A prosthetics clinic needs a powered left arm for one volunteer who lost the whole arm at the shoulder. He takes part in laboratory trials of muscle-signal control, with six signals from chest and back. The arm hangs from a socket round half his chest, and the clinic fits it to his body cast.

He has one working hand. With it he must put the arm on, change the battery, take the hand unit off and stop every drive. The arm must stay where it is without power. A lean on the hand must not break a drive. Apart from the electrodes, nothing hard may bear on him, and the clinician must see the skin during fitting. The clinic swaps elbows and wrists between arms, so its standard mounts are fixed.

| Need | Target or limit |
|---|---|
| Volume | 1 a year |
| Parts and outside work | up to €60,000 |
| Mass worn, with battery | up to 6.5 kg |
| Load in the hand | 0.5 kg, arm at any angle |
| Match to the other arm | shoulder axis to elbow 280 mm; elbow to end of closed hand 410 mm; each ±15 |
| Width of elbow and forearm | up to 90 mm |
| Swing about the vertical | 10° in, 140° out; may be set by hand |
| Powered lift | 150° |
| Powered upper-arm turn | 100° each way |
| Powered elbow | 120°, full bend in 1.5 s |
| Powered wrist | turn 180°, bend 25° each way |
| Powered grip | opens 80 mm, pinches 30 N |
| Supply | 11.1 V, 4 W mean draw, 2 hours |
| Elbow mount | 70 mm across |
| Wrist ring | 47 mm across, five radial screws |
| Chest electrodes | snaps for 4 mm studs |
| Surroundings | indoors, dry, 10 to 35 °C |

**Design reasoning**

**1. What half a kilogram asks of each joint**

The worst case is the arm straight and level. I budget 1.1 kg for the upper arm, 1.0 for rotator and elbow, 0.79 for the forearm and 0.64 for the hand.

- Lift: 9.81 × (1.1×0.10 + 1.0×0.25 + 0.79×0.38 + 0.64×0.62 + 0.5×0.65) = 13.6 N m.
- Elbow: 9.81 × (0.79×0.10 + 0.64×0.34 + 0.5×0.366) = 4.7 N m. The upper-arm turn sees the same with the elbow bent square.

| Joint | Needed | Motor × ratio × efficiency | Speed |
|---|---|---|---|
| Lift | 13.6 N m | 0.88 × 54 × 0.35 = 16.6 | 27°/s |
| Upper-arm turn | 4.7 | 0.112 × 81 × 0.68 = 6.2 | 95°/s |
| Elbow | 4.7 | 0.07 × 280 × 0.68 = 13.3 | 120°/s |
| Wrist bend | about 0.7 | 0.19 × 25 × 0.42 = 2.0 | 60°/s |

Efficiencies are estimates. Wrist turning gives 1.5 N m at 14 rpm.

**2. A socket that can be seen through**

A carbon laminate would be lighter, but it hides the skin. I drape 6 mm clear PETG over the cast and rout windows in it. The cast is built up under the shoulder bracket, so the steel backing plate and its foam lie in a boss clear of the wearer. Rivet heads sink into wells, and a 10 mm foam saddle takes the weight. The straps close with hook and loop, which one hand can work.

**3. Six motors, and a swivel set by hand**

The brief lets the sideways swing be set by hand. A seventh drive would add cost and bulk beside the chest, so the swivel gets a sprung pin and a ring of holes every 15°. At 10° the 4.1 mm holes, on a 25 mm radius, would have only 0.26 mm between them; at 15° they have 2.4. A stepping cam makes one pull of the cord free the swivel and the next lock it. The hand can then let go of the cord and move the arm.

**4. The lift motor goes into the arm**

A strain wave drive on the lift axis would need a holding clutch and a motor stacked beside the shoulder. A worm turns the drive through a right angle, so a 26 mm gearmotor lies along the arm, mostly inside its 32 mm tube.

The bronze wheel stands still in the yoke, and the worm walks round it. With one start on an 18 mm pitch diameter the lead angle is atan(1/18) = 3.2°, so it holds itself down to a friction of about 0.05. Thrust at the current limit is 18.5 N m / 0.027 m = 690 N, taken both ways by two angular-contact bearings. Two elastic cords over pulleys help the lift.

**5. Little play at upper-arm turn and elbow**

One degree of play at the upper-arm turn or the elbow moves a load 366 mm away by 6.4 mm. Planetary gears alone would add play at each stage, so both joints end in 80:1 strain wave sets. Short cups keep them narrow.

- The rotator's size 14 set surrounds its motor's axis, under the tube. A four-point bearing, 40 × 52 × 7, carries the forearm.
- The elbow's motor, planetary stage, clutch and size 17 set lie on its axis in a case 57 mm wide. A gearmotor in the forearm would take the battery's place. The next gear size, 70 mm across, would leave no case wall within the 70 mm mount.

Reverse-locking clutches hold both joints without power.

**6. Something must slip before the gears break**

The elbow's clutch holds 1.1 N m, which is 1.1 × 80 = 88 N m at the gear's output. I estimate that the short cup bears 55 for a moment. A slipping clutch on the motor's side cannot help, because the holding clutch lies between it and the load.

So each strain wave gear drives its link through a tolerance ring: 45 N m at the elbow, 20 at the rotator. At the hand the elbow then gives way at 45 / 0.366 = 123 N. Wrist bend and grip have rings too, at 4 and 3.5 N m. The end stops lie beyond the rings, so a slip moves no limit of travel.

The lift needs a ring as well. Without one, the 123 N that frees the elbow would put 123 × 0.65 = 80 N m on a straight arm's worm wheel, or 3 kN on its teeth. So the wheel sits by a ring on a steel hub in the yoke, and slips at 22 N m, above the 18.5 N m that the lift gives at its current limit. The teeth then take 22 / 0.027 = 815 N. If one tooth bears it all, with a form factor of a third, that is 815 × 3 / (12 × 1) = 204 MPa. Cast bronze would yield at about 150, so the wheel is ordered in drawn CuSn8 with 260 or more. With the arm level and loaded, (22 + 3 - 13.6) / 0.65 = 17.5 N more at the hand make the lift slip, the cords' 3 N m included, and the arm sinks. The clinic must still say whether its trials allow that.

**7. A hand with one grip motor**

Separate motors for thumb and fingers would not fit beside the wrist's worm drive. One servo-size gearmotor turns a toothed sector on the knuckle shaft, and a crossed link moves the thumb the other way. Ring and little finger follow on bendable wires. With 7.05 N m at the knuckle, the pinch is about 7.05 / (0.09 + 0.076 × 13/15) = 45 N, before the glove's stiffness.

Two sprung buttons release the hand. They lie in wells, so a grasp of the wrist does not press them.

**8. Power, wires and the stop**

An 11.1 V, 1.1 Ah pack gives 12.2 Wh, or 3 hours at 4 W. It lies in a cassette with two latches that one hand pinches, and it is charged off the body. Cables pass outside the rotator in a slack loop. The hand's wires pass a slip ring, so the wrist turns endlessly. A latching button on the chest opens a 4 mA loop that cuts all drives; a broken wire in that loop does the same.

**9. One arm, so no moulds**

The cost limit rules out moulds for a single arm. It settles these choices:

- Elbow case, forearm shell, finger pads and cable parts: sintered PA12, which allows latches and hollow shapes without tools.
- Structure: 6061 milled or turned from stock; 7075 where walls are thin or joints highly loaded.
- Worms, pinions, sector and the slip seats of lift, elbow, rotator and wrist bend: 42CrMo4. Swivel hub and wrist ring gear: brass.
- Upper arm: a length of aluminium tube, 32 × 2.5.
- Bought: motors, strain wave sets, clutches, tolerance rings, worm wheels, bearings and a stock silicone glove.

**10. Order of assembly**

1. Fit straps, pads, electrodes and switches to the socket.
2. Press the lift's ring in on the bench and measure its slip torque. Then build swivel, yoke and lift drive, and bolt them on through the backing plate.
3. Press the rotator's and elbow's rings in on the bench, and measure each slip torque before the joint is closed.
4. Build the rotator onto the tube, then bond and screw the tube into the collar under the lift drive, leading both motors' wires out through the tube's side hole.
5. Stack the elbow drive in its sleeve, slide it into the case, then add the forearm frame and boards.
6. Join elbow to rotator with six radial screws. Add amplifiers and cables, then the shell.
7. Fit wrist, hand, glove, elastic cords and battery.

For service, the hand and battery come off without tools, and the boards lie open in the forearm's bay.

**11. Check against the brief**

| Target | Verdict |
|---|---|
| One a year | Met: the only mould is the wearer's own cast |
| €60,000 | Not costed: quotes for parts and outside work must be added up before ordering; served by sintered shells, stock bar and bought drives |
| 6.5 kg | Met: 5.75 kg |
| 0.5 kg at any angle | Met by calculation: the lift has 16.6 N m against 13.6 |
| Match to the other arm | Met: 283 and about 410 mm |
| 90 mm width | Met: 80.4 mm over the shell's screw heads |
| Swing | Met: 15° in, 160° out, with the forearm turned straight ahead; the last lock hole is at 150° |
| Lift | Met: 170° |
| Upper-arm turn | Met: 120° each way; with the elbow bent, the arm must first be lifted or swung clear of the chest |
| Elbow | Angle met: 135°. Time to be tested: the 120° asked takes 117/120 + 3/15 = 1.2 s from a stop, and all 135° take 129/120 + 6/15 = 1.5 s, both before allowing for acceleration |
| Wrist | Met: endless turn, 30° bend each way |
| Grip | About 100 mm and 45 N; to be tested in the glove |
| Supply | Pack met: 11.1 V, 3 hours at 4 W; the mean draw itself isn't shown, and has to be measured in use |
| Mounts and snaps | Met: 70 mm, 47 mm with five screws, 4 mm studs on the chest; steel domes in the socket's wall serve the back |
| Indoors, dry, 10 to 35 °C | Slip torques to be tested over this range; gears and bay are open, so dry use only, and the lift's wheel needs a guard that keeps fingers out |
| Stays put without power | To be tested: wrist turning has only its gearbox's friction, and needs a holding clutch if it creeps; the wrist bend's worm, at 4.8°, holds itself only down to a friction of about 0.08 |
| One-handed use, stop included | To be tested with the wearer |
| Nothing hard on the skin, skin visible | Missed at the hard rocker switch, which his shoulder presses in a shrug: two foam force pads, like those already in the socket, must replace it, at the cost of two analogue inputs; elsewhere clear wall, sunk heads and foam, to be tested at fitting |
| A lean breaks no drive | Missed at the end stops, which aren't worked out for it; wrist turning has no ring, so its gearbox, rated 0.4 N m, must be worked out for a twist of the hand or get one; elsewhere to be tested |

A joint forced against its stop bypasses its ring, so the stops must be worked out for a lean and for a full-speed blow: only the elbow slows down ahead of its own.

The elbow's stop has no buffer. The controller counts motor steps and slows the last 3°. A slip upsets that count until the stop button is pressed and freed, so one full-speed blow is possible. This must be tried on the bench first.

The worm walks 185° round the lift's wheel, and a fixed hood would bar its way. The guard must fold or slide along with the arm, and has to be worked out. So have the shrug pads: their places must be found on the wearer, so that each shrug presses only one, and the cable strap needs another hold, as the rocker's screw carries its end.

The model that follows doesn't have the guard or the new shrug pads yet, and its stops and the wrist's turning gearbox are still to be calculated. Nobody should wear the arm before all four are settled, so each of them holds up its release.

design.py (build123d, millimetres) builds the pieces and their assembly, and ends with product, the parts list, where each made piece names the folder of its shop programs. Its other words: bodies: what moves as one, the first standing still; joins: how the copies of a body hold; joints: a tree, each at 0 in the pose drawn; stops: copies that meet at the end of a range; loops: pins that close a linkage; couples: gears, screws, belts and cables; followers: pushed along until they touch; springs: their two ends; cables: drawn only; order: each copy with the way it comes from, and how far; show: about six seconds of the product at work; stands: false if it is held, hung or bolted down; mounted: what a wall, door or bench holds; pushed: stays until it is moved on; limbs: a latch, tab or flap that bends as part of its piece; yearly: how many are made in a year; spec: the ratings, loads, sizes and flows of such a product; drives: what moves each axis; tools: tool points with their payload; harnesses: wires and cables with their ends, holds and runs, cut to length; tolerances: datums, sizes and fits that matter, by piece. Part 1 of 6:

FILE: design.py
"""Powered left arm prosthesis on a clear half-torso socket: six motors and a locking swivel."""
import functools
import math
from collections import Counter, defaultdict

from build123d import *


# ---------------------------------------------------------------- skeleton (+x outward, -y forward; heights count from the shoulder's pivot)
SHOULDER_HEIGHT = 424.5
PIVOT_Y, SWIVEL_Y = 36, 68  # behind the upper arm's line
SWIVEL_Z, ROTATOR_Z, ELBOW_Z = -65, -179, -283
WRIST_X, HAND_X, HAND_DROP = 240, 41, 6
INWARD, ELBOW_BENT, WRIST_TURNED = 38.5, 81, 13
SWIVEL_RANGE, LIFT_RANGE, ROTATOR_SWING, ELBOW_SWING, FLEXION_SWING = (-15, 160), (-15, 170), 120, 135, 30
GRIP_SHUT, GRIP_SWING = -4.5, 35  # pads pressed together, and 100 mm apart

# ---------------------------------------------------------------- shop standards
PITCH = {1.6: 0.35, 2: 0.4, 2.5: 0.45, 3: 0.5, 4: 0.7, 8: 1.25}
CLEARANCE = {1.6: 1.8, 2: 2.4, 2.5: 2.9, 3: 3.4, 4: 4.5}
CAP_HEAD, BUTTON_HEAD, SUNK_HEAD = {1.6: 3, 2: 3.8, 2.5: 4.5, 3: 5.5, 4: 7}, 1.9, 2.24
KEY = {1.6: 1.5, 2: 1.5, 2.5: 2, 3: 2.5, 4: 3}
LEAD, SLIP, WIDE_SLIP, RUN, PRINT_GAP = 0.3, 0.04, 0.12, 0.06, 0.3  # lead-in chamfer; play of a spigot, of a wide one, of a running fit, of a printed seat
PRESS, BOND = 0.02, 0.03  # interference of a pressed seat, play of a bonded one
DRILL_POINT, SHAFT_FLAT = 0.3, 0.5
BACKLASH, WORM_BACKLASH = 0.12, 0.1  # in modules
MOUTH = 0.5  # lead-in of a milled bore
BEARINGS = {"684": (4, 9, 4), "MR106": (6, 10, 3), "7196": (6, 15, 5), "6700": (10, 15, 4), "6706": (30, 37, 4), "6804": (20, 32, 7), "71804": (20, 32, 7), "6808": (40, 52, 7), "71900": (10, 22, 6)}
BOARD = 1.6
STOP_PIN, SHORT_PIN, SWIVEL_PIN = (3, 10), (5, 8), (4, 12)  # hardened dowels: diameter and length
# short-cup strain wave component sets, to the sizes of CSD-14-2A and CSD-17-2A; screws: size, bolt circle, count
WAVE_14 = dict(d=50, width=4.5, length=11, cup=36, room=38, boss=23, boss_t=1.4, bore=11, ring_screws=(3, 44, 6), boss_screws=(3, 17, 9))
WAVE_17 = dict(d=60, width=5, length=12.5, cup=43, room=45, boss=27.2, boss_t=1.7, bore=11, ring_screws=(3, 54, 8), boss_screws=(4, 19.5, 8))

# ---------------------------------------------------------------- socket and straps
WALL, WEBBING, SOCKET_HEM = 6, 1.5, -385
PAD_X, BACKING_T, DOME_STUD = -42, 4, 12  # the flat that the bracket bolts to, and the plate behind it
PAD_WALL, GLUE_LINE = 6.1, 0.25  # the sheet thins least where it first meets the cast
BACKING_X = PAD_X - PAD_WALL - BACKING_T
PLATE_PAD, PLATE_Z, RELIEF_FLAT, RELIEF_DRAFT, SIDE_X = (50, 40, 2), -19, (56, 46), 30, -48.5  # plate and foam lie in a boss that stands out from the wearer's side
SADDLE_AT, SADDLE, SADDLE_R = (-120, 91, -100), (72, 44, 10), 112  # this foam bears the weight, and keeps the rocker off the shoulder until that is shrugged
RIVET_GRIP, RIVET_WELL = 5.5, 7.5  # the inner heads lie sunk in the wall
BURR, BURR_Z = (4, 10, 1), WEBBING - 0.3  # each rivet is peened over a copper burr, which bites into the webbing
# z, front, back, side (ahead of and behind its middle), half width of the side, rise toward the neck in 100
TORSO = [*[(z, -52, 180, -72, -74, 45, -8) for z in (-440, -425)], (-375, -52, 180, -68, -74, 45, 0), (-315, -42, 180, -90, -74, 45, 0), (-245, -48, 180, -60, -74, 45, 0), (-170, -48, 180, -82, -74, 45, 0),
         *[(z, front, back, SIDE_X, SIDE_X, 45, 0) for z, front, back in ((-122, -44, 180), (-104, -41, 180), (-64, -22, 180), (-44, -8, 174))], (-21, 38, 140, -52, -52, 24, 10)]
CHEST = [(-390, -9), (-330, -6), (-270, -3), (-210, 0), (-150, 7), (-110, 21)]  # x, and how far the wall has drawn in there
BACK = [(-390, -9), (-330, -6), (-270, -3), (-210, 0), (-150, 3), (-110, 5)]
FRONT_TRIM = [(-280, 20), (-146, 20), (-146, -20, 14), (-180, -42, 60), (-240, -98, 22), (-168, -319, 300), (-135, -388, 26), (-100, -388), (-100, -400), (-280, -400)]
BACK_TRIM = [(-280, 20), (-146, 20), (-146, -17, 14), (-184, -22, 30), (-230, -70, 60), (-241, -205, 400), (-229, -312, 120), (-202, -360, 26), (-145, -355, 200), (-88, -364, 20), (-70, -400), (-280, -400)]
CHEST_WINDOW = [(-170, -54, 12), (-124, -78, 16), (-131, -150, 80), (-92, -238, 30), (-100, -276, 12), (-132, -256, 30), (-205, -108, 30)]
FRONT_WINDOW = [(-166, -28, 7.5), (-126, -49, 20), (-62, -50, 7.5), (-63, -33, 7.5)]
BACK_WINDOW = [(-104, -38, 8), (-96, -62, 12), (-58, -72, 9), (-61, -38, 8)]
FORWARD, REARWARD, UPWARD = (0, -1, 0), (0, 1, 0), (0, 0, 1)
# a point in the torso, the way to the wall, the turn there; then start, end, width and folds (place, slant, angle, radius)
STRAPS = {"Shoulder strap": ((-190, 68, -76), REARWARD, 39.5, -12, 560, 50, [(35, 7.5, -82.7, 8), (198, -38, -33, 70)]),
          "Chest strap": ((-209, 68, -90), FORWARD, -12, -15, 70, 50, [(38, 0, -70, 16)]),
          "Waist strap": ((-190, 68, -306), REARWARD, 7, -40, 165, 50, [(73, 0, -83, 31), (144, -15, -60, 18)]),
          "Tail strap": ((-202, 68, -180), REARWARD, 4, -32, 720, 25, [(60, 37, -128, 12), (103, 42, 47, 27), (264, -31, -100, 50)]),
          "Cable strap": ((-134, 84, -100), UPWARD, 180, -10, 79, 25, [(14, 0, 45, 4), (35, 0, -90, 14), (52.5, -11, 44, 4)]),
          "Front tab": ((-144, 22, -310), (4, -5, 0), 180, -7, 36, 25, [(22, 0, 196, 1.5)])}  # folded round the strap loop, and stitched down
FOLDED_BACK, FOLD_R = {"Shoulder strap": 251, "Tail strap": 328}, 1.5
STRAP_LOOP, LOOP_WIRE, LOOP_ROLLER = (12, 32), 2.5, (6, 24)  # between the wire's centres; the roller's diameter and length
ROCKER_SCREW, ROCKER_D, ROCKER_DEPTH = 65, 20, 11  # along the cable strap; a round rocker for a 20 mm panel hole
# hook-and-loop patches: a point in the torso, the way to the wall, the turn there, length, width, and the radius that it is curled to
PATCHES = {"Shoulder patch": ((-140, 68, -52), REARWARD, -3, 62, 22, 0), "Strap tab": ((-132, 68, -81), REARWARD, -3, 48, 22, 0), "Edge patch": ((-230, 68, -217), REARWARD, -10, 10, 25, 0),
           "Back patch": ((-150, 95, -300), (3, 4, 0), 0, 30, 72, 125), "Red patch": ((-150, 95, -272), (9, 4, 0), 0, 40, 120, 130), "Side patch": ((-150, 91, -278), (1, 0, 0), 0, 22, 44, 200),
           "Dark patch": ((-150, 70, -258), (1, 0, 0), 0, 16, 58, 0)}
LINER = (-181, 68, -305), 68, 54
DOMES = [((-131, 68, -232), REARWARD), ((-120, 68, -216), REARWARD), ((-111, 68, -234), REARWARD), *[((-120, 100, z), way) for z, way in ((-88, (7, 10, 0)), (-107, (1, 1, 0)), (-88, (10, 7, 0)))]]
FORCE_PADS, PAD_D, PAD_T = [((-90, 68, -72), FORWARD), ((-112, 68, -76), REARWARD)], 20, 3
SNAPS = {"White snap": [(-106, -28, -85), (-151, -56, -131), (-102, -22, -143)], "Red snap": [(-101, -19, -94), (-136, -52, -134), (-106, -31, -143)], "Green snap": [(-97, -36, -201)], "Black snap": [(-100, -26, -184)]}
SNAP_D, SNAP_TAIL = 14, 16
STOP_SWITCH_AT, STOP_SWITCH = ((-120, 68, -70), (5, -3.5, 0)), (16, 7)  # on the chest, under the other hand
COMB_AT, COMB_SLOTS = (-88, 108, -100), [(-6, 4), (-1.2, 2.2), (3, 2.2), (7.2, 2.2)]  # place and width

# ---------------------------------------------------------------- swivel (heights from the bracket's top)
SWIVEL_D, BASE_H, HUB_Z, HUB_FLANGE, HUB_H, HUB_SPIGOT, YOKE_TOP = 56, 8.5, 9, 10, 18, 37, 33
SHELF, LEG, BRACKET_HALF, BRACKET_DROP, GUSSET = 6, 8, 22, 36, 4
BRACKET_BOLTS = [(y, z) for y in (-11, 11) for z in (-13, -29)]
BASE_SCREW_R, YOKE_SCREW_R, SQUARE, YOKE_SCREWS = 17, 21.5, (45, 135, 225, 315), (37.5, 142.5, 217.5, 322.5)
LOCK_R, LOCK_D, LOCK_STEP, STOP_R, STOP_AT = 25, 4, 15, 23.5, 270
LOCK_OPEN, LOCK_STROKE = 4, 9.5  # where the pin rests with the swivel free, and a full pull of its cord
BARREL_DEPTH, BARREL_END, LOCK_COLLAR, LOCK_TAIL, LOCK_TAIL_D = 18, -21, 1.5, 40, 3
LOCK_SPRING = dict(wire=0.5, outer=5.5, active_coils=9, free_length=20.5, fitted_length=BARREL_DEPTH - LOCK_COLLAR)
CAM_D, CAM_CORE, CAM_Z, CAM_STEPS, CAM_SLOT = 12, 8.4, (-34.4, -21.6), 8, 11  # the last: half the angle of a slot
CAM_PIN, CAM_PIN_Z, CAM_CLIP = (1.5, 4), -33.5, (2.3, 6, 0.6)
LOCK_HOUSING_D, LOCK_HOUSING_BORE, LOCK_HOUSING_END, PULL_CORD = 17, 13, -52.5, 1.2
CORD_EYE, EYE_HEIGHT = ((-120, 68, -122), (5, -3, 0)), 7

# ---------------------------------------------------------------- shoulder
LIFT_MODULE, LIFT_TEETH, LIFT_WIDTH, LIFT_WORM_D, LIFT_WORM_HALF = 1, 54, 12, 18, 14.5  # lead angle 3.2 degrees: it locks itself down to a friction of 0.052
PIVOT_D, WHEEL_DOWEL_R, YOKE_HALF, ADAPTER_R, ADAPTER_TOP, ADAPTER_FOOT = 8, 11, 11, 18, 20.5, -38
WHEEL_DOWEL, WHEEL_DOWELS, DOWEL_SLOT = (5, 22), (0, 180), 6  # each dowel lies in a radial slot of the slip hub, of this length
LIFT_RING, LIFT_SLIP, LIFT_LIP = (34, 36, 8), 22, 2  # the wheel's tolerance ring; the N m at which it slips: 815 N and 204 MPa on the teeth; the lips that shut it in
PIVOT_SEAT, PIVOT_BUSH = PIVOT_D - 0.03, (10, 5.5, 15, 1)  # the bush to ISO 3547: outside, length, flange and its thickness
FORK_HALF, LIFT_SEAT = YOKE_HALF + PIVOT_BUSH[3] + 0.1, BEARINGS["71900"][1] + 0.02
CAP_SCREW_R, CAP_H, SEAM_STEP = 14.5, 3, 0.8
YOKE_NOSE, YOKE_HEEL = -34, -2.7  # the lift ends with the collar on the nose, or the adapter on the cheeks' backs
LIFT_MOTOR = dict(d=26, length=93, pilot=9, shaft=5, reach=12, screw=2.5, circle=14, screws=4)
LIFT_MOTOR_Z, LIFT_WORM = -26.5, (LIFT_MODULE, LIFT_WORM_D, LIFT_WORM_HALF, "71900", LIFT_MOTOR["shaft"])
PULLEY_D, PULLEY_X, PULLEY_W, CORD_D, CORD_POST = 58, 26, 8, 5, 10.5
STRUT_X, STRUT_T, STRUT_FOOT, STRUT_POST = 31, 4, (24, -39), (54, -14)  # (y, z) from the pivot
TUBE_D, TUBE_WALL, TUBE_SEAT, TUBE_TOP, TUBE_END, TUBE_SCREW_R = 32, 2.5, 32.2, -52, -168, 18.6
COLLAR_END, COLLAR_SCREW_Z, COLLAR_SCREWS, CLAMP_AT, CLAMP_SCREW, CLAMP_SLIT = -69, -60, (25, 115, 205, 250, 295), -20, (24, -45), 1.5
KEEPER_AT = 135
HUB_SCREW_Z, HUB_SCREWS, CORD_POST_Z, LEAD_HOLE_Z, LEAD_HOLE_D = -159, (65, 115, 245, 295), -158, -126.5, 12

# ---------------------------------------------------------------- humeral rotator (heights from the mounting plate's underside)
PLATE_D, PLATE_H, PLATE_HUB, PLATE_HUB_H, SPINDLE_FLANGE, PLATE_SCREW_R, PLATE_SCREW_AT, TRACK_R = 64, 9, 40, 29, 54, 24, 10, 30.2
TAPE_AT, TAPE_SPAN, TAPE_T = 237, 31, 0.3  # it covers the plate's edge where the amplifiers' leads pass
UPPER_D, RING_D, RING_TOP, RING_FOOT, RING_SPIGOT, RING_END, RING_SCREW_R = 68, 65, -8, -35, 61, -46, 28.5
BARREL_D, ROTATOR_BEARING_Z, SLEEVE_D, SPINDLE_SCREW_R = 62, (-15.5, -8.5), 26, 16.5
SPLINE_Z, ROTATOR_CLUTCH = -42.8, (18, 22, 8)  # the circular spline's underside; the clutch's race: bore, outside, height
ROTATOR_RING, ROTATOR_SLIP = (50, 52, 6), 20  # the tolerance ring between spline carrier and barrel, and the N m at which it slips
CARRIER_H, CARRIER_LAND, CARRIER_PLAY, BARREL_RIB = 8, 1.5, 0.15, (46, 2)  # heights over the circular spline; end play; the rib that the carrier stops on: bore, thickness
ROTATOR_MOTOR = dict(d=22, length=62, pilot=10, shaft=4, reach=7, screw=2, circle=16, screws=3)
ROTATOR_MOTOR_Z = -16.5
CONE_SEAT, CONE_RISE = (4.5, 4.17), 0.2  # the radial screws' seats lie this much high, so that their points draw the barrel down onto its floor
LOWER_D, LOWER_END, LOWER_SCREW_Z, LOWER_SCREW_AT, NOTCH_AT, NOTCH_W, NOTCH_H, TRUNK_D = 67, -56, -40, -2, 32, 10, 9, 5.3
TURNTABLE_D, TURNTABLE_H, TABLE_SPIGOT, WASHER_T, NECK_D, NECK_SCREW_R, NECK_SCREW_Z = 70, 13, 58, 1, 57, 21, -50.5

# ---------------------------------------------------------------- elbow (the drive's z lies along the elbow's axis, toward the wearer)
CASE_R, CASE_HALF, CASE_TOP, NECK_TOP, CASE_END_WALL, CASE_CORNERS = 33, 28.5, 33, 43, 3, (1, 22)
DRIVE_D, DRIVE_NECK, STATOR_D, STAGE_D, SPLINE_LIP, LEAD_SLOT, LEAD_SLOT_AT = 62, 42, 32, 36, 2, 6, -30
MOTOR_Z, STATOR_Z, WEB_Z, STAGE_Z, CLUTCH_Z, WAVE_Z, OUTPUT_BEARING_Z = -23.5, -22, -8.5, -3.5, 3.5, 10.5, 24.5
ROTOR_BEARING_Z, ELBOW_CLUTCH, SUN_D, PLANET_D = STATOR_Z - 4.5, (26, STAGE_D - SLIP, 6.5), 12, 9
CASE_SCREW_R, OUTPUT_SCREW_R, OUTPUT_SPIGOT, WAVE_SCREWS_AT = 18.5, 11.8, 12, 22.5
CUP_ROOF = OUTPUT_BEARING_Z - 0.8  # the room in which the flexspline works ends here; the stop pin is pressed in flush with it, against a plug
ELBOW_RING, ELBOW_SLIP = (34, 36, 6), 45  # the tolerance ring between slip hub and drive plate, and the N m at which it slips
BOSS_R, BOSS_H, RING_LIP, SLIP_HUB_WEB = 22, 7.8, 0.8, 3  # the drive plate's boss; the lips that shut the ring in; the hub under its screws' heads
ELBOW_STOP_R, ELBOW_STOP_AT, ELBOW_STOP_DEPTH, ELBOW_TRACK_DEPTH, HORN_R = 22.5, 180, 6.3, 4.4, 24

# ---------------------------------------------------------------- forearm (x along it from the elbow's axis)
SHELL_WALL, CHEEK_R, CHEEK_IN, CHEEK_OUT, WRIST_R = 2.5, 28, 29.3, 38.8, 25.8
CHEEK_EDGE, HOOD_EDGE = 6, 0.5  # radius of the cheeks' edges
FOREARM = [(-40, -37.5, 37.5, -33, 27, 3.6), (-15, -37.5, 37.5, -34, 27, 3.6), (20, -37.5, 37.5, -36, 26, 3.6), (60, -37.5, 37.5, -37, 25, 3.4), (105, -37, 37, -37, 24, 3.2), (140, -34, 34, -33, 24, 2.8),
           (180, -27, 27, -27, 25, 2.1), *[(x, -WRIST_R, WRIST_R, -WRIST_R, WRIST_R, 2) for x in (210, 235, 260, 280)]]
BAY_END, BAY_HALF, SHELL_SEAT = 150, 25, 37.2
BELLY_X, BELLY_LIP, RIM_ENDS = 26, (19, 24), (-6, -18)  # the belly's edge and the cheeks' rims end blunt, 1.2 thick or more
KEEL_X, BATTERY_NOTCH = 153.5, (139, 29)
FRAME_IN, FRAME_T, FRAME_R, FRAME_END, FRAME_LOW, FRAME_HIGH = 29, 4, 19, 80, -17, 3
BRIDGE_X, BRIDGE_Z, BRIDGE_SCREWS, SHELL_SCREW = (51, 157), (-14, -8), (57, 73), (31, -2)
SPACER_H, CLAMP_T, CLAMPED = 4, 7, [(-13, TRUNK_D), (12, 3.5)]  # place and diameter of the cables that cross the elbow
MAIN_BOARD, MAIN_BOARD_X, MAIN_HOLES = (76, 52), 96, [(x, y) for x in (-16, 22) for y in (-22, 22)]
WRIST_BOARD, WRIST_BOARD_X, WRIST_HOLES = (28, 42), 150, [(3, y) for y in (-17, 17)]
BATTERY, BATTERY_X, DOOR_X, DOOR_HALF, PACK_PLAY, SWELLING = (66, 34, 17), 94, (50, 145), 20, 0.6, 2.5  # room round the pack, and over it
LATCH_W, LATCH_T, LATCH_GAP, LATCH_BARB, LATCH_PINCH, LEDGES = 12, 1.8, 3.8, 1.2, 14, (-29, -24)
LATCH_TOP, LATCH_TAB, FINGER_WELL = 9.5, -7.5, (7, -2.5)  # from the ledge: each tab ends inside the belly, and is reached only through a well
CONTACTS, BLADES, BLADE, CONTACT_SCREWS = (7, 26, 10), (-5, 0, 5), (5, 0.8, 7), (-9, 9)  # block, and its blades for plus, thermistor and minus
CONTACTS_X = BATTERY_X + (BATTERY[0] + CONTACTS[0]) / 2 + PACK_PLAY

# ---------------------------------------------------------------- wrist rotator (z along the forearm from the wrist's face)
WRIST_COLLAR_D, WRIST_D, WRIST_SCREW_Z, WRIST_BACK, WRIST_CUP, WRIST_PLATE_Z, NOSE_D = 47, 43, -10, -19, 39, (-37.5, -31.5), 23.5
WRIST_MODULE, WRIST_RING_TEETH, WRIST_PINION_TEETH, WRIST_TEETH_Z, GEAR_SCREW_R = 0.5, 69, 17, (-31, -26), 7.3
WRIST_WEB_Z, PINION_BUSH = -22.5, (3, 4.5, 3)  # the ring gear's web; the bush at the pinion's far end
WRIST_MOTOR_OFF = WRIST_MODULE * (WRIST_RING_TEETH - WRIST_PINION_TEETH) / 2
SMALL_MOTOR = dict(d=16, length=40, pilot=4.5, shaft=3, reach=8, screw=1.6, circle=8, screws=2)
TURN_MOTOR = SMALL_MOTOR | dict(pilot=10, circle=13, reach=6.3)
WRIST_PINION = WRIST_MODULE, WRIST_PINION_TEETH, 0, (3.3, 9.3), TURN_MOTOR["shaft"], 4.5
COUPLING_Z, DRUM_D, DRUM_TOP, CUP_LEAD, WRIST_SCREWS = (2, 14), 40, 11, 1.8, (-80, -40, 0, 40, 80)
BUTTON_Z, BUTTON_D, BUTTON_STEM, BUTTON_TRAVEL, BUTTON_PIN = 6.5, 6, 3.5, 2.2, (2, 8)  # the quick-disconnect's two buttons
BUTTON_WELL = 12  # each lies sunk in a well: a grasp bears on the yoke, and only two fingertips, with 18 N each, free the hand
BUTTON_R = dict(floor=4.5, foot=12, pin=14.2, body=21.7, stem=24.8)  # from the wrist's axis
BUTTON_SPRING = dict(wire=0.7, outer=5.5, active_coils=3.5, free_length=9, fitted_length=BUTTON_R["foot"] - BUTTON_R["floor"])
PLUG_D, PLUG_PIN, PLUG_MOUTH = 6, (3.5, 12), -8.9  # the coaxial plug between rotator and hand

# ---------------------------------------------------------------- hand (x along it from its heel, y toward the little finger)
GLOVE_WALL, NAIL_DEPTH, CUFF_X, CUFF_R, THUMB_ROOT = 1.8, 0.4, -45, 28, -31.3
YOKE_R = 26.5  # the cuff is stretched over the yoke's rim, and so turns clear of the forearm
PALM = [*[(x, -CUFF_R, CUFF_R, HAND_DROP - CUFF_R, HAND_DROP + CUFF_R, 2) for x in (-66, -50, -24)],
        (-8, -32, 28, -23, 35, 2.3), (12, -34, 32, -26, 33, 2.8), (34, -35, 35, -28, 31, 3.2), (56, -40, 36, -29, 30, 3.4)]
PALM_PAD, FINGER_WEBS = (3, -27), (8, 1.2)
# x, y, z and radius from knuckle to tip: little, ring, middle and index finger
FINGERS = [[(68, 30, 14, 11), (78, 29, 1, 9), (85, 28, -3, 8.5), (91, 27, -9, 8.5), (96, 26, -16, 8), (100, 25, -24, 7.5), (103, 23, -32, 7), (105, 22, -42, 6)],
           [(73, 10, 16, 12), (85, 10, 2, 10), (93, 10, -4, 9.5), (102, 10, -11, 9.5), (108, 9.5, -20, 9), (113, 9, -30, 8.5), (116, 9, -40, 8), (118, 9, -52, 7)],
           [(75, -11, 17, 12), (87, -11, 1, 10.5), (96, -11, -6, 10), (107, -11, -14, 10), (116, -11, -24, 9.5), (121, -10.5, -36, 9), (122, -10, -49, 8.5), (122, -9, -62, 7.5)],
           [(73, -34, 15, 12), (87, -32, 0, 10.5), (96, -31, -6, 10), (107, -31, -14, 10), (116, -32, -24, 9.5), (121, -32, -36, 9), (122, -31, -49, 8.5), (122, -29, -61, 7.5)]]
THUMB = [(40, -16, -37, 15), (54, -16, -49, 12), (68, -16, -56, 11), (83, -16, -61, 11), (97, -17, -65, 10), (109, -18, -67, 8.5)]
FLEX_MODULE, FLEX_TEETH, FLEX_WIDTH, FLEX_WORM_D, FLEX_WORM_HALF = 1, 25, 8, 12, 10.5  # lead angle 4.8 degrees
FLEX_PIVOT, FLEX_Z = (3.5, -2.5), (FLEX_MODULE * FLEX_TEETH + FLEX_WORM_D) / 2
FLEX_MOTOR_X, HOUSING_FOOT, SPINE_SCREWS = 19.5, 4.9, [(x, 7.9) for x in (-12.5, 12.5)]  # from the pivot
FLEX_RING, FLEX_SLIP, FLEX_HUB_D = (12.5, 14, 10), 4, 18  # the wheel's tolerance ring, and the N m at which it slips: 320 N and 120 MPa on the teeth
FLEX_WORM = FLEX_MODULE, FLEX_WORM_D, FLEX_WORM_HALF, "7196", SMALL_MOTOR["shaft"]
FLEX_SEAT, FLEX_END = BEARINGS["7196"][1] + 0.02, FLEX_WORM_HALF + BEARINGS["7196"][2]
COVER_SCREWS = [(y, z) for y in (-7, 7) for z in (-7, 7)]
HAND_IN, HAND_T, HAND_SHAFT, BUSH_D, EAR_Y, CROSS_PIN, CROSS_PIN_AT = 9, 4, 8, 10, (13.3, 19.3), 2.5, 50
FLEX_PIN_Y, INNER_SCREWS = 6.4, [(36, 17), (56, 17)]
GRIP_MODULE, SECTOR_TEETH, GRIP_PINION_TEETH, GRIP_SHIFT, GRIP_MESH_AT = 0.8, 60, 14, 0.3, 222
# a low-profile servo case: length, width, height, and its shaft's distance from the near end; its lugs and their holes
GRIP_CASE, GRIP_OFFSET, GRIP_LUGS, GRIP_HOLES, GRIP_MOTOR = (40, 20, 26), 10, (54, 18, 2.5), (48, 10), dict(shaft=6, reach=4.8, neck=0.4)
BACK_LOCK, GRIP_RING, GRIP_SLIP, GRIP_FACE = (18, 22, 7), (22, 24, 7), 3.5, -1.5  # the back-lock's race; its tolerance ring, and the N m at which that slips; y of the motor's face
KNUCKLE, THUMB_PIVOT, SECTOR_CRANK, THUMB_CRANK = (72, 13), (28, -22), (13, 262), (15, 113)  # cranks: radius and angle
GEAR_Y, LINK_T, FINGER_Y, FINGER_T, FINGER_HUB = (-19, -13.5), 2.5, (-10.2, -31), 6, (2.3, 8.3)
GRIP_PINION = GRIP_MODULE, GRIP_PINION_TEETH, GRIP_SHIFT, (2.1, 8.1), 5, 10.5
SHORT_BUSH, PINION_BRACKET_H, BRACKET_SCREWS = 2.4, 8.6, (10.3, (262, 302))  # the pinion's load points between these screws
KNUCKLE_HUB, PALM_WALL, PALM_SCREW, SHELL_SEAM = (13.3, 21.3), 1.8, (46, 8), 12.5
PAD_ROOT, PAD_ROOT_SLANT = (16, -25), 70  # from the knuckle: a finger's pad begins with a blunt face across its groove
FINGER_STRIPS = [(17.8, 45), (0, 17.8), (-21, -0.8), (-45, -21.8)]  # each finger's share of the hand's width
SECTOR_PIN_AT = CROSS_PIN_AT + 80
KNUCKLE_PINS = [(sum(GEAR_Y) / 2, SECTOR_PIN_AT), *[(y + sum(FINGER_HUB) / 2, CROSS_PIN_AT) for y in FINGER_Y], (sum(KNUCKLE_HUB) / 2, CROSS_PIN_AT)]
FLEX_STOP, GRIP_STOP, GRIP_PIN, PALM_CLIP = (11, 200), (13, 228), (5, 16), (28, -15)
FINGER_WIRES, WIRE_D, WIRE_LEGS, WIRE_BEND = [(83, 9, 4), (74, 25.5, 5)], 2.5, (22, 14), (40, 28, 20)  # slope, bend, radius

# ---------------------------------------------------------------- boards on the upper arm
JUMPER_BOARD, JUMPER_AT, TIE_POST, JUMPER_HOLES = (30, 76), (3, -22.5, -108), 14, [(-7, y) for y in (-33, 33)]
JUMPER_PLUGS = dict(enumerate([*[(-7, y) for y in range(-24, 25, 12)], (2.5, 32), (10.5, 18), (10, 3), (10, -8), (9, -24)], 1))
AMPLIFIER_BOARD, AMPLIFIER_CASE, AMPLIFIER_FLOOR = (17, 34), (21, 36, 9), 2
ELECTRODE_CABLE = 2
RELIEF_Y, RELIEF_Z, RELIEF_D = (26, 29), 5.1, ELECTRODE_CABLE  # the wall ahead of the plug that grips the electrode lead
TIE_Y = 5  # two slots in the lid take a cable tie
TRIMMER_AT = (0, -1.7)  # the gain is set through a hole in the lid
AMPLIFIERS_AT, AMPLIFIERS_LEAN, PLATE_FLAT, AMPLIFIER_PLATE, AMPLIFIER_SCREWS = 220, 30, 31, 4, [(x, 1.5) for x in (-4.5, 4.5)]
# across, along, layer: laid as bricks with gaps, so that every trimmer's hole is open; clear of the fully bent forearm, and of the socket
AMPLIFIERS = [(-2, -14, 0), (-27, -9, 0), (-14.5, -7, 1), (10.5, -7, 1), (-2, 4, 2), (10.5, 12, 3)]


# ---------------------------------------------------------------- features
CUT = Mode.SUBTRACT
SIDE = Plane.XZ  # sketches in x and z; its heights count toward -y


def polar(r, angle, centre=(0, 0)):
    return centre[0] + r * math.cos(math.radians(angle)), centre[1] + r * math.sin(math.radians(angle))


def spaced(count, start=0):
    return [start + 360 * k / count for k in range(count)]


def facing(at, out):
    """A place on a face, with its z out of the face."""
    return Location(Plane(at, z_dir=out))


def circle_of(r, angles, z, way=1):
    return [facing((*polar(r, a), z), (0, 0, way)) for a in angles]


def radial(r, angles, z):
    return [facing((*polar(r, a), z), (*polar(1, a), 0)) for a in angles]


def chained(arcs):
    """The face inside a row of corners and three-point arcs, joined by straight lines."""
    edges = []
    for arc, following in zip(arcs, arcs[1:] + arcs[:1]):
        if len(arc) == 3:
            edges.append(Edge.make_three_point_arc(*arc))
        if (following[0] - arc[-1]).length > 1e-6:
            edges.append(Edge.make_line(arc[-1], following[0]))
    return Face(Wire(edges))


def outline(*corners):
    """A sketch through corners (x, y), or (x, y, radius) where they are rounded."""
    arcs = []
    for k, corner in enumerate(corners):
        p = Vector(corner[:2])
        u, v = ((Vector(corners[i % len(corners)][:2]) - p).normalized() for i in (k - 1, k + 1))
        if len(corner) == 2:
            arcs.append([p])
            continue
        r, half = corner[2], math.acos(u.dot(v)) / 2
        arcs.append([p + u * (r / math.tan(half)), p + (u + v).normalized() * (r / math.sin(half) - r), p + v * (r / math.tan(half))])
    return chained(arcs)


def oblong(x0, x1, y0, y1, r=0):
    return outline(*[(*p, r) if r else p for p in ((x0, y0), (x1, y0), (x1, y1), (x0, y1))])


def disc(d, at=(0, 0)):
    return Face(Wire.make_circle(d / 2, Plane((*at, 0))))


def belt(*circles):
    """A sketch that runs anticlockwise round circles (x, y, radius) as a belt does; a negative radius is a hollow."""
    normals = []
    for a, b in zip(circles, circles[1:] + circles[:1]):
        normals.append(math.degrees(math.atan2(b[1] - a[1], b[0] - a[0]) - math.acos((a[2] - b[2]) / math.dist(a[:2], b[:2]))))
    arcs = []
    for k, (x, y, r) in enumerate(circles):
        sweep = (normals[k] - normals[k - 1]) % math.copysign(360, r)
        arcs.append([Vector(polar(r, normals[k - 1] + sweep * f, (x, y))) for f in (0, 0.5, 1)])
    return chained(arcs)


def track(r, width, first, last):
    """An arc slot with round ends."""
    a, b, w = polar(r, first), polar(r, last), width / 2
    sides = [[polar(r + w, t) for t in (first, (first + last) / 2, last)], [polar(w, last + t, b) for t in (0, 90, 180)],
             [polar(r - w, t) for t in (last, (first + last) / 2, first)], [polar(w, first + t, a) for t in (180, 270, 360)]]
    return chained([[Vector(p) for p in side] for side in sides])


def flatted(d, less=0):
    """The section of a motor's shaft, with its flat toward +x."""
    r, flat = (d - less) / 2, (d - less) / 2 - SHAFT_FLAT
    half = math.sqrt(r * r - flat * flat)
    return chained([[Vector(flat, half), Vector(-r, 0), Vector(flat, -half)]])


def slab(sketch, low, high, plane=Plane.XY, mode=Mode.ADD):
    """Extrudes a sketch between two heights above a plane."""
    extrude(plane.offset(low) * sketch, high - low, dir=plane.z_dir, mode=mode)


def turned(*corners, mode=Mode.ADD):
    """Revolves a half section about z: corners (diameter, z), or (diameter, z, chamfer)."""
    points = []
    for k, corner in enumerate(corners):
        before, p, after = (Vector(c[0] / 2, 0, c[1]) for c in (corners[k - 1], corner, corners[(k + 1) % len(corners)]))
        points += [p + (q - p).normalized() * corner[2] for q in (before, after)] if len(corner) == 3 else [p]
    revolve(Face(Wire.make_polygon(points)), Axis.Z, mode=mode)


def hollowed(places, section):
    tool = Solid.revolve(Face(Wire.make_polygon([(d / 2, 0, z) for d, z in section])), 360, Axis.Z)
    add([place * tool for place in places], mode=CUT)


def drilled(places, d, depth, point=False, sunk=0, above=0):
    """Holes into a face; sunk: the size of the ISO 10642 screw whose head they take."""
    head = SUNK_HEAD * sunk
    mouth = [(0, above), (head + 2 * above, above), (d, (d - head) / 2)] if sunk else [(0, above), (d, above)]
    hollowed(places, [*mouth, (d, -depth), (0, -depth - DRILL_POINT * d * point)])


def cleared(places, size, depth, sunk=False, above=0):
    drilled(places, CLEARANCE[size], depth, sunk=size * sunk, above=above)


def led_in(places, d, size=MOUTH):
    """Chamfers the mouths of bores."""
    hollowed(places, [(0, 0), (d + 2 * size, 0), (d, -size), (0, -size)])


def tapped(places, size, depth):
    """Blind threads, with the core hole drilled on under the tap."""
    core, bottom = size - PITCH[size], depth + 2 * PITCH[size]
    hollowed(places, [(0, 0), (size, 0), (size, -depth), (core, -depth), (core, -bottom), (0, -bottom - DRILL_POINT * core)])


def half_tooth(module, count, r, backlash=BACKLASH, shift=0):
    """Half the angle that a 20 degree involute tooth fills at a radius."""
    pitch, angle = module * count / 2, math.radians(20)
    roll = math.acos(min(pitch * math.cos(angle) / r, 1))
    return math.degrees((math.pi / 2 + 2 * shift * math.tan(angle) - backlash) / count + math.tan(angle) - angle - math.tan(roll) + roll)


def involute(module, count, shift=0):
    """The outline of a gear, with a tooth on +x."""
    pitch = module * count / 2
    base, root, tip = pitch * math.cos(math.radians(20)), pitch + (shift - 1.25) * module, pitch + (shift + 1) * module
    arcs = []
    for a in spaced(count):
        up, down = ([Vector(polar(r, a + way * half_tooth(module, count, r, shift=shift))) for r in (root, max(base, root), pitch, tip)] for way in (-1, 1))
        arcs += [up[:1], up[1:], down[:0:-1], down[:1]]
    return chained(arcs)


def worm_gap(module, count, worm_d, z):
    """The gap that a right-hand, single-start worm rolls into its wheel, so far off the wheel's middle; it lies on +x."""
    pitch, r, lead, slope = module * count / 2, worm_d / 2, math.pi * module, math.tan(math.radians(20))
    deepest, clear = math.sqrt((r + 1.25 * module) ** 2 - z * z), r - 1.6 * module

    def touch(y, way):
        reach = math.hypot(y, z)
        flank = way * (lead / 4 + WORM_BACKLASH * module / 2 - (reach - r) * slope) + module / 2 * math.atan2(z, y)
        ahead = (r - y) / (way * slope * y / reach + module / 2 * z / reach ** 2)
        return Vector(pitch + r - y, -ahead, z).rotate(Axis.Z, math.degrees((flank + ahead) / pitch))

    up, down = ([touch(y, way) for y in (deepest, (deepest + clear) / 2, clear)] for way in (-1, 1))
    roots = [[Vector(p.X, p.Y).normalized() * (pitch + r - deepest) + (0, 0, z)] for p in (down[0], up[0])]
    return chained([up, down[::-1], *roots])


def worm_teeth(module, count, width, worm_d):
    """A throated wheel about z, with a tooth on +x: its teeth wrap the worm, and bear along a line."""
    gap = Solid.make_loft([worm_gap(module, count, worm_d, (width + 0.2) * k / 4).outer_wire() for k in range(-2, 3)])
    slab(disc(module * (count + 3)), -width / 2, width / 2)
    revolve(SIDE * disc(worm_d - 2 * module, ((module * count + worm_d) / 2, 0)), Axis.Z, mode=CUT)
    add([Rot(0, 0, a) * gap for a in spaced(count, 180 / count)], mode=CUT)


def worm_thread(module, d, half_length):
    """Cuts the groove of a right-hand, single-start worm; it crosses +x at z = 0."""
    lead, slope = math.pi * module, math.tan(math.radians(20))
    section = Face(Wire.make_polygon([(d / 2 + h, 0, way * (lead / 4 + h * slope)) for h, way in ((-1.25 * module, -1), (1.2 * module, -1), (1.2 * module, 1), (-1.25 * module, 1))]))
    groove = Solid.sweep(section, Wire([Edge.make_helix(lead, lead, d / 2)]), is_frenet=True)
    turns = math.ceil(half_length / lead + 0.5)
    for k in range(-turns, turns):
        add(Pos(0, 0, k * lead) * groove, mode=CUT)


# ---------------------------------------------------------------- sculpted bodies
def caged(rings, ends=(True, True)):
    """The four-sided faces between rings of control points, and across the end rings."""
    n = len(rings[0])
    quads = [(a[k], a[(k + 1) % n], b[(k + 1) % n], b[k]) for a, b in zip(rings, rings[1:]) for k in range(n)]
    for shut, ring in zip(ends, (rings[0][::-1], rings[-1])):
        quads += [(ring[k], ring[k + 1], ring[-k - 2], ring[-k - 1]) for k in range((n // 2 - 1) * shut)]
    return quads


def smooth(quads):
    """The solid that a closed cage rounds to: a loft that may branch, one bicubic patch to a face."""
    corners = [q[k:] + q[:k] for q in quads for k in range(4)]
    meet, inner, edge, point = Counter(c[0] for c in corners), {}, defaultdict(Vector), defaultdict(Vector)
    for a, b, c, d in corners:
        inner[a, b] = p = (Vector(a) * meet[a] + (Vector(b) + Vector(d)) * 2 + Vector(c)) / (meet[a] + 5)
        edge[a, b] += p / 2
        edge[a, d] += p / 2
        point[a] += p / meet[a]
    return Solid(Shell([Face.make_bezier_surface([[point[a], edge[a, d], edge[d, a], point[d]], [edge[a, b], inner[a, b], inner[d, a], edge[d, c]],
                                                  [edge[b, a], inner[b, c], inner[c, d], edge[c, d]], [point[b], edge[b, c], edge[c, b], point[c]]]) for a, b, c, d in quads]))


def grown(quads, by, even=0):
    """The cage of the skin that lies so far outside this one's (inside, if negative). even: at 1, small faces count as much as large ones."""
    corners = [q[k:] + q[:k] for q in quads for k in range(4)]
    meet, normal, mean = Counter(c[0] for c in corners), defaultdict(Vector), defaultdict(Vector)
    for a, b, c, d in corners:
        area = (Vector(b) - Vector(a)).cross(Vector(d) - Vector(a))
        normal[a] += area / area.length ** even
    normal = {a: n.normalized() for a, n in normal.items()}
    for a, b, c, d in corners:
        mean[a] += (normal[a] * meet[a] + (normal[b] + normal[d]) * 2 + normal[c]) / (meet[a] + 5) / meet[a]
    moved = {a: tuple(Vector(a) + n * (by / n.dot(mean[a]))) for a, n in normal.items()}
    return [tuple(moved[a] for a in q) for q in quads]


def oval(x, y0, y1, z0, z1, n, count=16):
    """Control points of a section across x. n: 2 an ellipse, 3 full, 6 nearly square."""
    def full(v):
        return math.copysign(abs(v) ** (2 / n), v) * 3 / (2 + math.cos(2 * math.pi / count))
    return [(x, (y0 + y1) / 2 + (y1 - y0) / 2 * full(c), (z0 + z1) / 2 + (z1 - z0) / 2 * full(s)) for c, s in (polar(1, a) for a in spaced(count, 180 / count))]


def hoops(rows, count):
    """Control points of round sections (x, y, z, radius) along a digit."""
    rings = []
    for k, (x, y, z, r) in enumerate(rows):
        a, b = rows[max(k - 1, 0)], rows[min(k + 1, len(rows) - 1)]
        up, r = Vector(a[2] - b[2], 0, b[0] - a[0]).normalized(), r * 3 / (2 + math.cos(2 * math.pi / count))
        rings.append([tuple(Vector(x, y + c, z) + up * s) for c, s in (polar(r, t) for t in spaced(count, 180 / count))])
    return rings


@functools.cache
def torso(out=0):
    """The wearer's left half, grown to the socket's outside, or to so far beyond it."""
    rings = []
    for z, front, back, side, rear, half, rise in TORSO:
        fore = [(x, front + dy) for x, dy in CHEST] + [(side - 2 * abs(rise), SWIVEL_Y - half), (side, SWIVEL_Y - half * 0.55)]
        aft = [(x, back - dy) for x, dy in BACK] + [(rear - 2 * abs(rise), SWIVEL_Y + half), (rear, SWIVEL_Y + half * 0.55)]
        rings.append([(x, y, z + rise * (side - x) / 100) for x, y in fore + aft[::-1]])
    return smooth(grown(caged(rings), out, 0.5))


@functools.cache
def relief(out=0):
    """The boss under the bracket: the socket's outside there, or so far beyond it."""
    (width, height), grow = RELIEF_FLAT, (WALL + out) * math.tan(math.radians(45 - RELIEF_DRAFT / 2))
    faces = [Plane.YZ.offset(PAD_X - PAD_WALL + WALL + out - depth) * Pos(SWIVEL_Y, SWIVEL_Z + PLATE_Z) * oblong(-width / 2 - by, width / 2 + by, -height / 2 - by, height / 2 + by, 8 + by)
             for depth in (0, 18 + out) for by in [grow + depth * math.tan(math.radians(RELIEF_DRAFT))]]
    boss = Solid.make_loft([face.outer_wire() for face in faces], ruled=True)
    return boss.fillet(WALL + out + 4, boss.faces().sort_by(Axis.X)[-1].edges())


@functools.cache
def forearm(out=0):
    return smooth(grown(caged([oval(*row) for row in FOREARM]), out))


@functools.cache
def hand(out=0):
    """The gloved hand: the palm's sections run into four fingers, and the thumb grows from its underside."""
    fingers = [hoops(rows, 4) for rows in FINGERS]
    for k, gap in enumerate(FINGER_WEBS):
        for a, b in zip(fingers, fingers[1:]):
            middle = (a[k][1][1] + b[k][0][1]) / 2
            for ring, i, way in ((a[k], 1, 1), (a[k], 2, 1), (b[k], 0, -1), (b[k], 3, -1)):
                ring[i] = (ring[i][0], middle + way * gap / 2, ring[i][2])
    rings = [oval(*row) for row in PALM] + [[p for f in fingers for p in f[k][:2]] + [p for f in fingers[::-1] for p in f[k][2:]] for k in (0, 1)]
    rings[-2][8:] = [(x + PALM_PAD[0], y, z + PALM_PAD[1]) for x, y, z in rings[-2][8:]]
    root = [rings[i][j] for i, j in ((6, 12), (6, 11), (6, 10), (6, 9), (5, 9), (4, 9), (4, 10), (4, 11), (4, 12), (5, 12))]
    quads = [q for q in caged(rings) if set(q) not in [set(f[1]) for f in fingers] and not set(q) & set(rings[5][10:12])]
    for digit in [f[1:] for f in fingers] + [[root] + hoops(THUMB, len(root))]:
        quads += caged(digit, (False, True))
    return smooth(grown(quads, out))


@functools.cache
def on_wall(at, out, turn=0):
    """The place where a line from a point in the torso leaves the socket: z out of the wall, x level, and toward the neck if the line has no part along x, then turned."""
    point, normal = max(torso().find_intersection_points(Axis(at, out)), key=lambda hit: hit[0].dot(Vector(out)))
    along = Vector(-out[1], out[0]) if out[0] else Vector(-1, 0)
    return Location(Plane(point, along - normal * normal.dot(along), normal)) * Rot(0, 0, turn)


def allowance(angle, radius):
    return math.radians(abs(angle)) * (radius + WEBBING / 2)


def folded(x, y, z, folds):
    """Where a point of flat webbing goes when it is curled at each fold (place along x, slant of the fold line, angle, inner radius)."""
    p = Vector(x, y, z)
    for at, slant, angle, radius in reversed(folds):
        n, whole = Vector(polar(1, slant)), allowance(angle, radius)
        used = min(max(Vector(x - at, y).dot(n) + whole / 2, 0), whole)
        centre = Vector(at, 0, WEBBING + radius if angle > 0 else -radius) - n * (whole / 2)
        p = centre + (p - n * used - centre).rotate(Axis((0, 0, 0), (n.Y, -n.X, 0)), angle * used / whole)
    return p


def on_strap(x, folds):
    """A place on the underside of curled webbing."""
    at = folded(x, 0, 0, folds)
    return Location(Plane(at, folded(x + 1, 0, 0, folds) - at, folded(x, 0, 1, folds) - at))

def draped(start, end, width, folds):
    """A length of webbing, swept through its folds."""
    rails = []
    for y, z in ((-width / 2, 0), (width / 2, 0), (width / 2, WEBBING), (-width / 2, WEBBING)):
        rail, last = [], folded(start, y, z, folds)
        for at, slant, angle, radius in folds:
            (c, s), whole = polar(1, slant), allowance(angle, radius)
            curl = [folded(at + (whole * (k / 10 - 0.5) - y * s) / c, y, z, folds) for k in range(11)]
            rail, last = rail + [Edge.make_line(last, curl[0]), Edge.make_spline(curl, parameters=list(range(11)))], curl[-1]
        rails.append(rail + [Edge.make_line(last, folded(end, y, z, folds))])
    faces = [Face.make_surface_from_curves(a, b) for k in range(4) for a, b in zip(rails[k - 1], rails[k])]
    faces += [Face(Wire.make_polygon([rail[-k] @ k for rail in rails])) for k in (0, 1)]
    return Solid(Shell(faces))


# ---------------------------------------------------------------- frames and hole patterns
ARM = Pos(0, 0, SHOULDER_HEIGHT)
SWIVEL = ARM * Pos(0, SWIVEL_Y, SWIVEL_Z)
PIVOT = ARM * Pos(0, PIVOT_Y, 0) * Location(Plane.YZ)
ROTATOR = ARM * Pos(0, 0, ROTATOR_Z)
RING = ROTATOR * Rot(0, 0, -90 - INWARD)
ELBOW = RING * Pos(0, 0, ELBOW_Z - ROTATOR_Z)
ACROSS, ALONG, FLIP = Location(SIDE), Location(Plane.YZ), Rot(180, 0, 0)
DRIVE = ELBOW * ACROSS
FORE = ELBOW * Rot(0, 90 - ELBOW_BENT, 0)
WRIST = FORE * Pos(WRIST_X, 0, 0) * Rot(0, 90, 0)
SPINDLE = WRIST * Rot(0, 0, WRIST_TURNED)
HAND = FORE * Rot(WRIST_TURNED, 0, 0) * Pos(WRIST_X + HAND_X, 0, -HAND_DROP)
FLEXION = HAND * Pos(FLEX_PIVOT[0], 0, FLEX_PIVOT[1])
FLEX_AXIS = FLEXION * Pos(0, 0, FLEX_Z) * ALONG
JUMPER = ARM * Pos(JUMPER_AT) * ACROSS
STACK = ROTATOR * Rot(0, 0, AMPLIFIERS_AT) * Pos(PLATE_FLAT, 0, PLATE_H / 2) * ALONG
CASES = [STACK * Rot(0, 0, AMPLIFIERS_LEAN) * Pos(x, y, AMPLIFIER_PLATE + layer * AMPLIFIER_CASE[2]) for x, y, layer in AMPLIFIERS]
BOARD_Z = BRIDGE_Z[1] + SPACER_H
GRIP_AXIS = polar(GRIP_MODULE * (SECTOR_TEETH + GRIP_PINION_TEETH) / 2, GRIP_MESH_AT, KNUCKLE)
GRIP_MIDDLE = GRIP_OFFSET - GRIP_CASE[0] / 2
LUG_HOLES = [(GRIP_MIDDLE + i * GRIP_HOLES[0] / 2, j * GRIP_HOLES[1] / 2) for i in (-1, 1) for j in (-1, 1)]  # from the grip's axis
LINK_PINS = polar(*THUMB_CRANK, THUMB_PIVOT), polar(*SECTOR_CRANK, KNUCKLE)
NECK_SCREWS = spaced(4, NOTCH_AT + 45)
ROTATOR_WAVE, ELBOW_WAVE = Pos(0, 0, SPLINE_Z), Pos(0, 0, WAVE_Z) * Rot(0, 0, WAVE_SCREWS_AT)
STATOR_LEADS, LEAD_HOLE = radial(DRIVE_NECK / 2, [LEAD_SLOT_AT], STATOR_Z + 5.5), radial(TUBE_D / 2, [-5], LEAD_HOLE_Z)
ROTATOR_STOP = 0  # the stop pin's place with the forearm straight ahead
RIVETED = {name: row[:3] for name, row in {**STRAPS, "Strap tab": PATCHES["Strap tab"]}.items() if name != "Waist strap"}
RIVETS = [on_wall(*row) for row in RIVETED.values()]
RIVET_WELLS = [place * Pos(0, 0, BURR_Z + BURR[2] - RIVET_GRIP) * FLIP for place in RIVETS]
DOME_PLACES = [on_wall(*dome) for dome in DOMES]
PAD_PLACES = [ARM * on_wall(*pad) * FLIP * Pos(0, 0, WALL + 0.2) for pad in FORCE_PADS]
ROCKER = on_wall(*STRAPS["Cable strap"][:3]) * on_strap(ROCKER_SCREW, STRAPS["Cable strap"][-1])


def sideways(points, y):
    """Places (x, z) on a face at y that looks away from the middle."""
    return [facing((x, y, z), (0, y, 0)) for x, z in points]


def motor_screws(motor, z, start=0):
    return circle_of(motor["circle"] / 2, spaced(motor["screws"], start), z)


def ring_screws(wave, z, way):
    """The bolt circle of a circular spline, at a height over the cup's mouth."""
    _, circle, count = wave["ring_screws"]
    return circle_of(circle / 2, spaced(count), z, way)


def boss_screws(wave, inside=False):
    """The bolt circle of a flexspline, on the outer or inner face of its boss."""
    _, circle, count = wave["boss_screws"]
    return circle_of(circle / 2, spaced(count), wave["length"] - wave["boss_t"] * inside, -1)


# ---------------------------------------------------------------- socket
def make_socket():
    with BuildPart() as socket:
        add(torso())
        add(relief())
        add(torso(-WALL), mode=CUT)
        add(relief(-WALL), mode=CUT)
        split(bisect_by=Plane.XY.offset(SOCKET_HEM))
        split(bisect_by=Plane.YZ.offset(-260))
        for corners in (FRONT_TRIM, CHEST_WINDOW, FRONT_WINDOW):
            slab(outline(*corners), -SWIVEL_Y, 100, SIDE, CUT)
        for corners in (BACK_TRIM, BACK_WINDOW):
            slab(outline(*corners), -220, -SWIVEL_Y, SIDE, CUT)
        drilled(RIVETS + [Pos(0, SWIVEL_Y, SWIVEL_Z) * facing((PAD_X, y, z), (1, 0, 0)) for y, z in BRACKET_BOLTS], 4.5, WALL + 2, above=1)
        drilled(RIVET_WELLS, RIVET_WELL, 0, point=True, above=4)
        drilled(DOME_PLACES, 3.4, WALL + 2, above=1)
        drilled([ROCKER], ROCKER_D, ROCKER_DEPTH + 2)
    return socket.part


def strap_holes(name):
    """Place along the strap, and diameter."""
    return {"Waist strap": [], "Cable strap": [(0, 4.2), (ROCKER_SCREW, 3.4)]}.get(name, [(0, 4.2)])


def strap_folds(name):
    """A strap that is folded back follows its own curls home, on their outside."""
    folds, apart, gained = STRAPS[name][-1], WEBBING + 2 * FOLD_R, Vector()
    if name not in FOLDED_BACK:
        return folds
    back = [(FOLDED_BACK[name], 0, 180, FOLD_R)]
    for at, slant, angle, radius in folds[::-1]:
        more, across = -math.radians(angle) * apart, Vector(polar(1, -slant))
        back.append((2 * FOLDED_BACK[name] - at + (gained.dot(across) + more / 2) / across.X, -slant, -angle, radius - math.copysign(apart, angle)))
        gained += across * more
    return folds + back


def make_strap(name):
    (start, end, width), folds = STRAPS[name][3:6], strap_folds(name)
    with BuildPart() as strap:
        add(draped(start, end, width, folds))
        for x, d in strap_holes(name):
            drilled([on_strap(x, folds)], d, 1, above=WEBBING + 1)
    return strap.part


def patch_folds(name):
    length, _, radius = PATCHES[name][3:]
    return [(0, 0, -math.degrees((length - 6) / radius), radius)] if radius else []


def make_wall_patch(name):
    length, width, _ = PATCHES[name][3:]
    with BuildPart() as patch:
        add(draped(-length / 2, length / 2, width, patch_folds(name)))
        if name == "Strap tab":
            drilled([Pos(0, 0, WEBBING)], 4.2, WEBBING)
    return patch.part


def patch_place(name):
    """Lays the middle of a curled patch on the wall."""
    folds = patch_folds(name)
    return ARM * on_wall(*PATCHES[name][:3]) * Rot(0, sum(f[2] for f in folds) / 2, 0) * Pos(-folded(0, 0, 0, folds))


def strap_place(name):
    return ARM * on_wall(*STRAPS[name][:3])


def make_dome_electrode():
    with BuildPart() as dome:
        revolve(chained([[Vector(0, 0, -4), Vector(3.3, 0, -3.2), Vector(6, 0, -1)], [Vector(6, 0, 0)], [Vector(0, 0, 0)]]), Axis.Z)
        turned((0, 0), (2.3, 0), (2.3, 2), (3, 2), (3, DOME_STUD, LEAD), (0, DOME_STUD))  # M3
    return dome.part


def make_saddle_pad():
    (length, width, thickness), centre = SADDLE, (0, SADDLE_R + SADDLE[2])
    half = math.degrees(length / 2 / (SADDLE_R + thickness / 2))
    with BuildPart() as pad:
        slab(chained([[Vector(polar(r, way * a - 90, centre)) for a in (-half, 0, half)] for r, way in ((centre[1], 1), (SADDLE_R, -1))]), -width / 2, width / 2, SIDE)
    return pad.part


def make_cable_comb():
    with BuildPart() as comb:
        slab(oblong(-4, 4, -9.5, 10, 1), 0, 8)
        for y, width in COMB_SLOTS:
            slab(belt((y, 1.6 + width / 2, width / 2), (y, 10, width / 2)), -5, 5, Plane.YZ, CUT)
    return comb.part


def make_backing_plate():
    with BuildPart() as plate:
        slab(oblong(-24, 24, 2 * PLATE_Z, 0, 5), 0, BACKING_T)
        cleared([facing((y, z, 0), (0, 0, -1)) for y, z in BRACKET_BOLTS], 4, BACKING_T, sunk=True)
    return plate.part
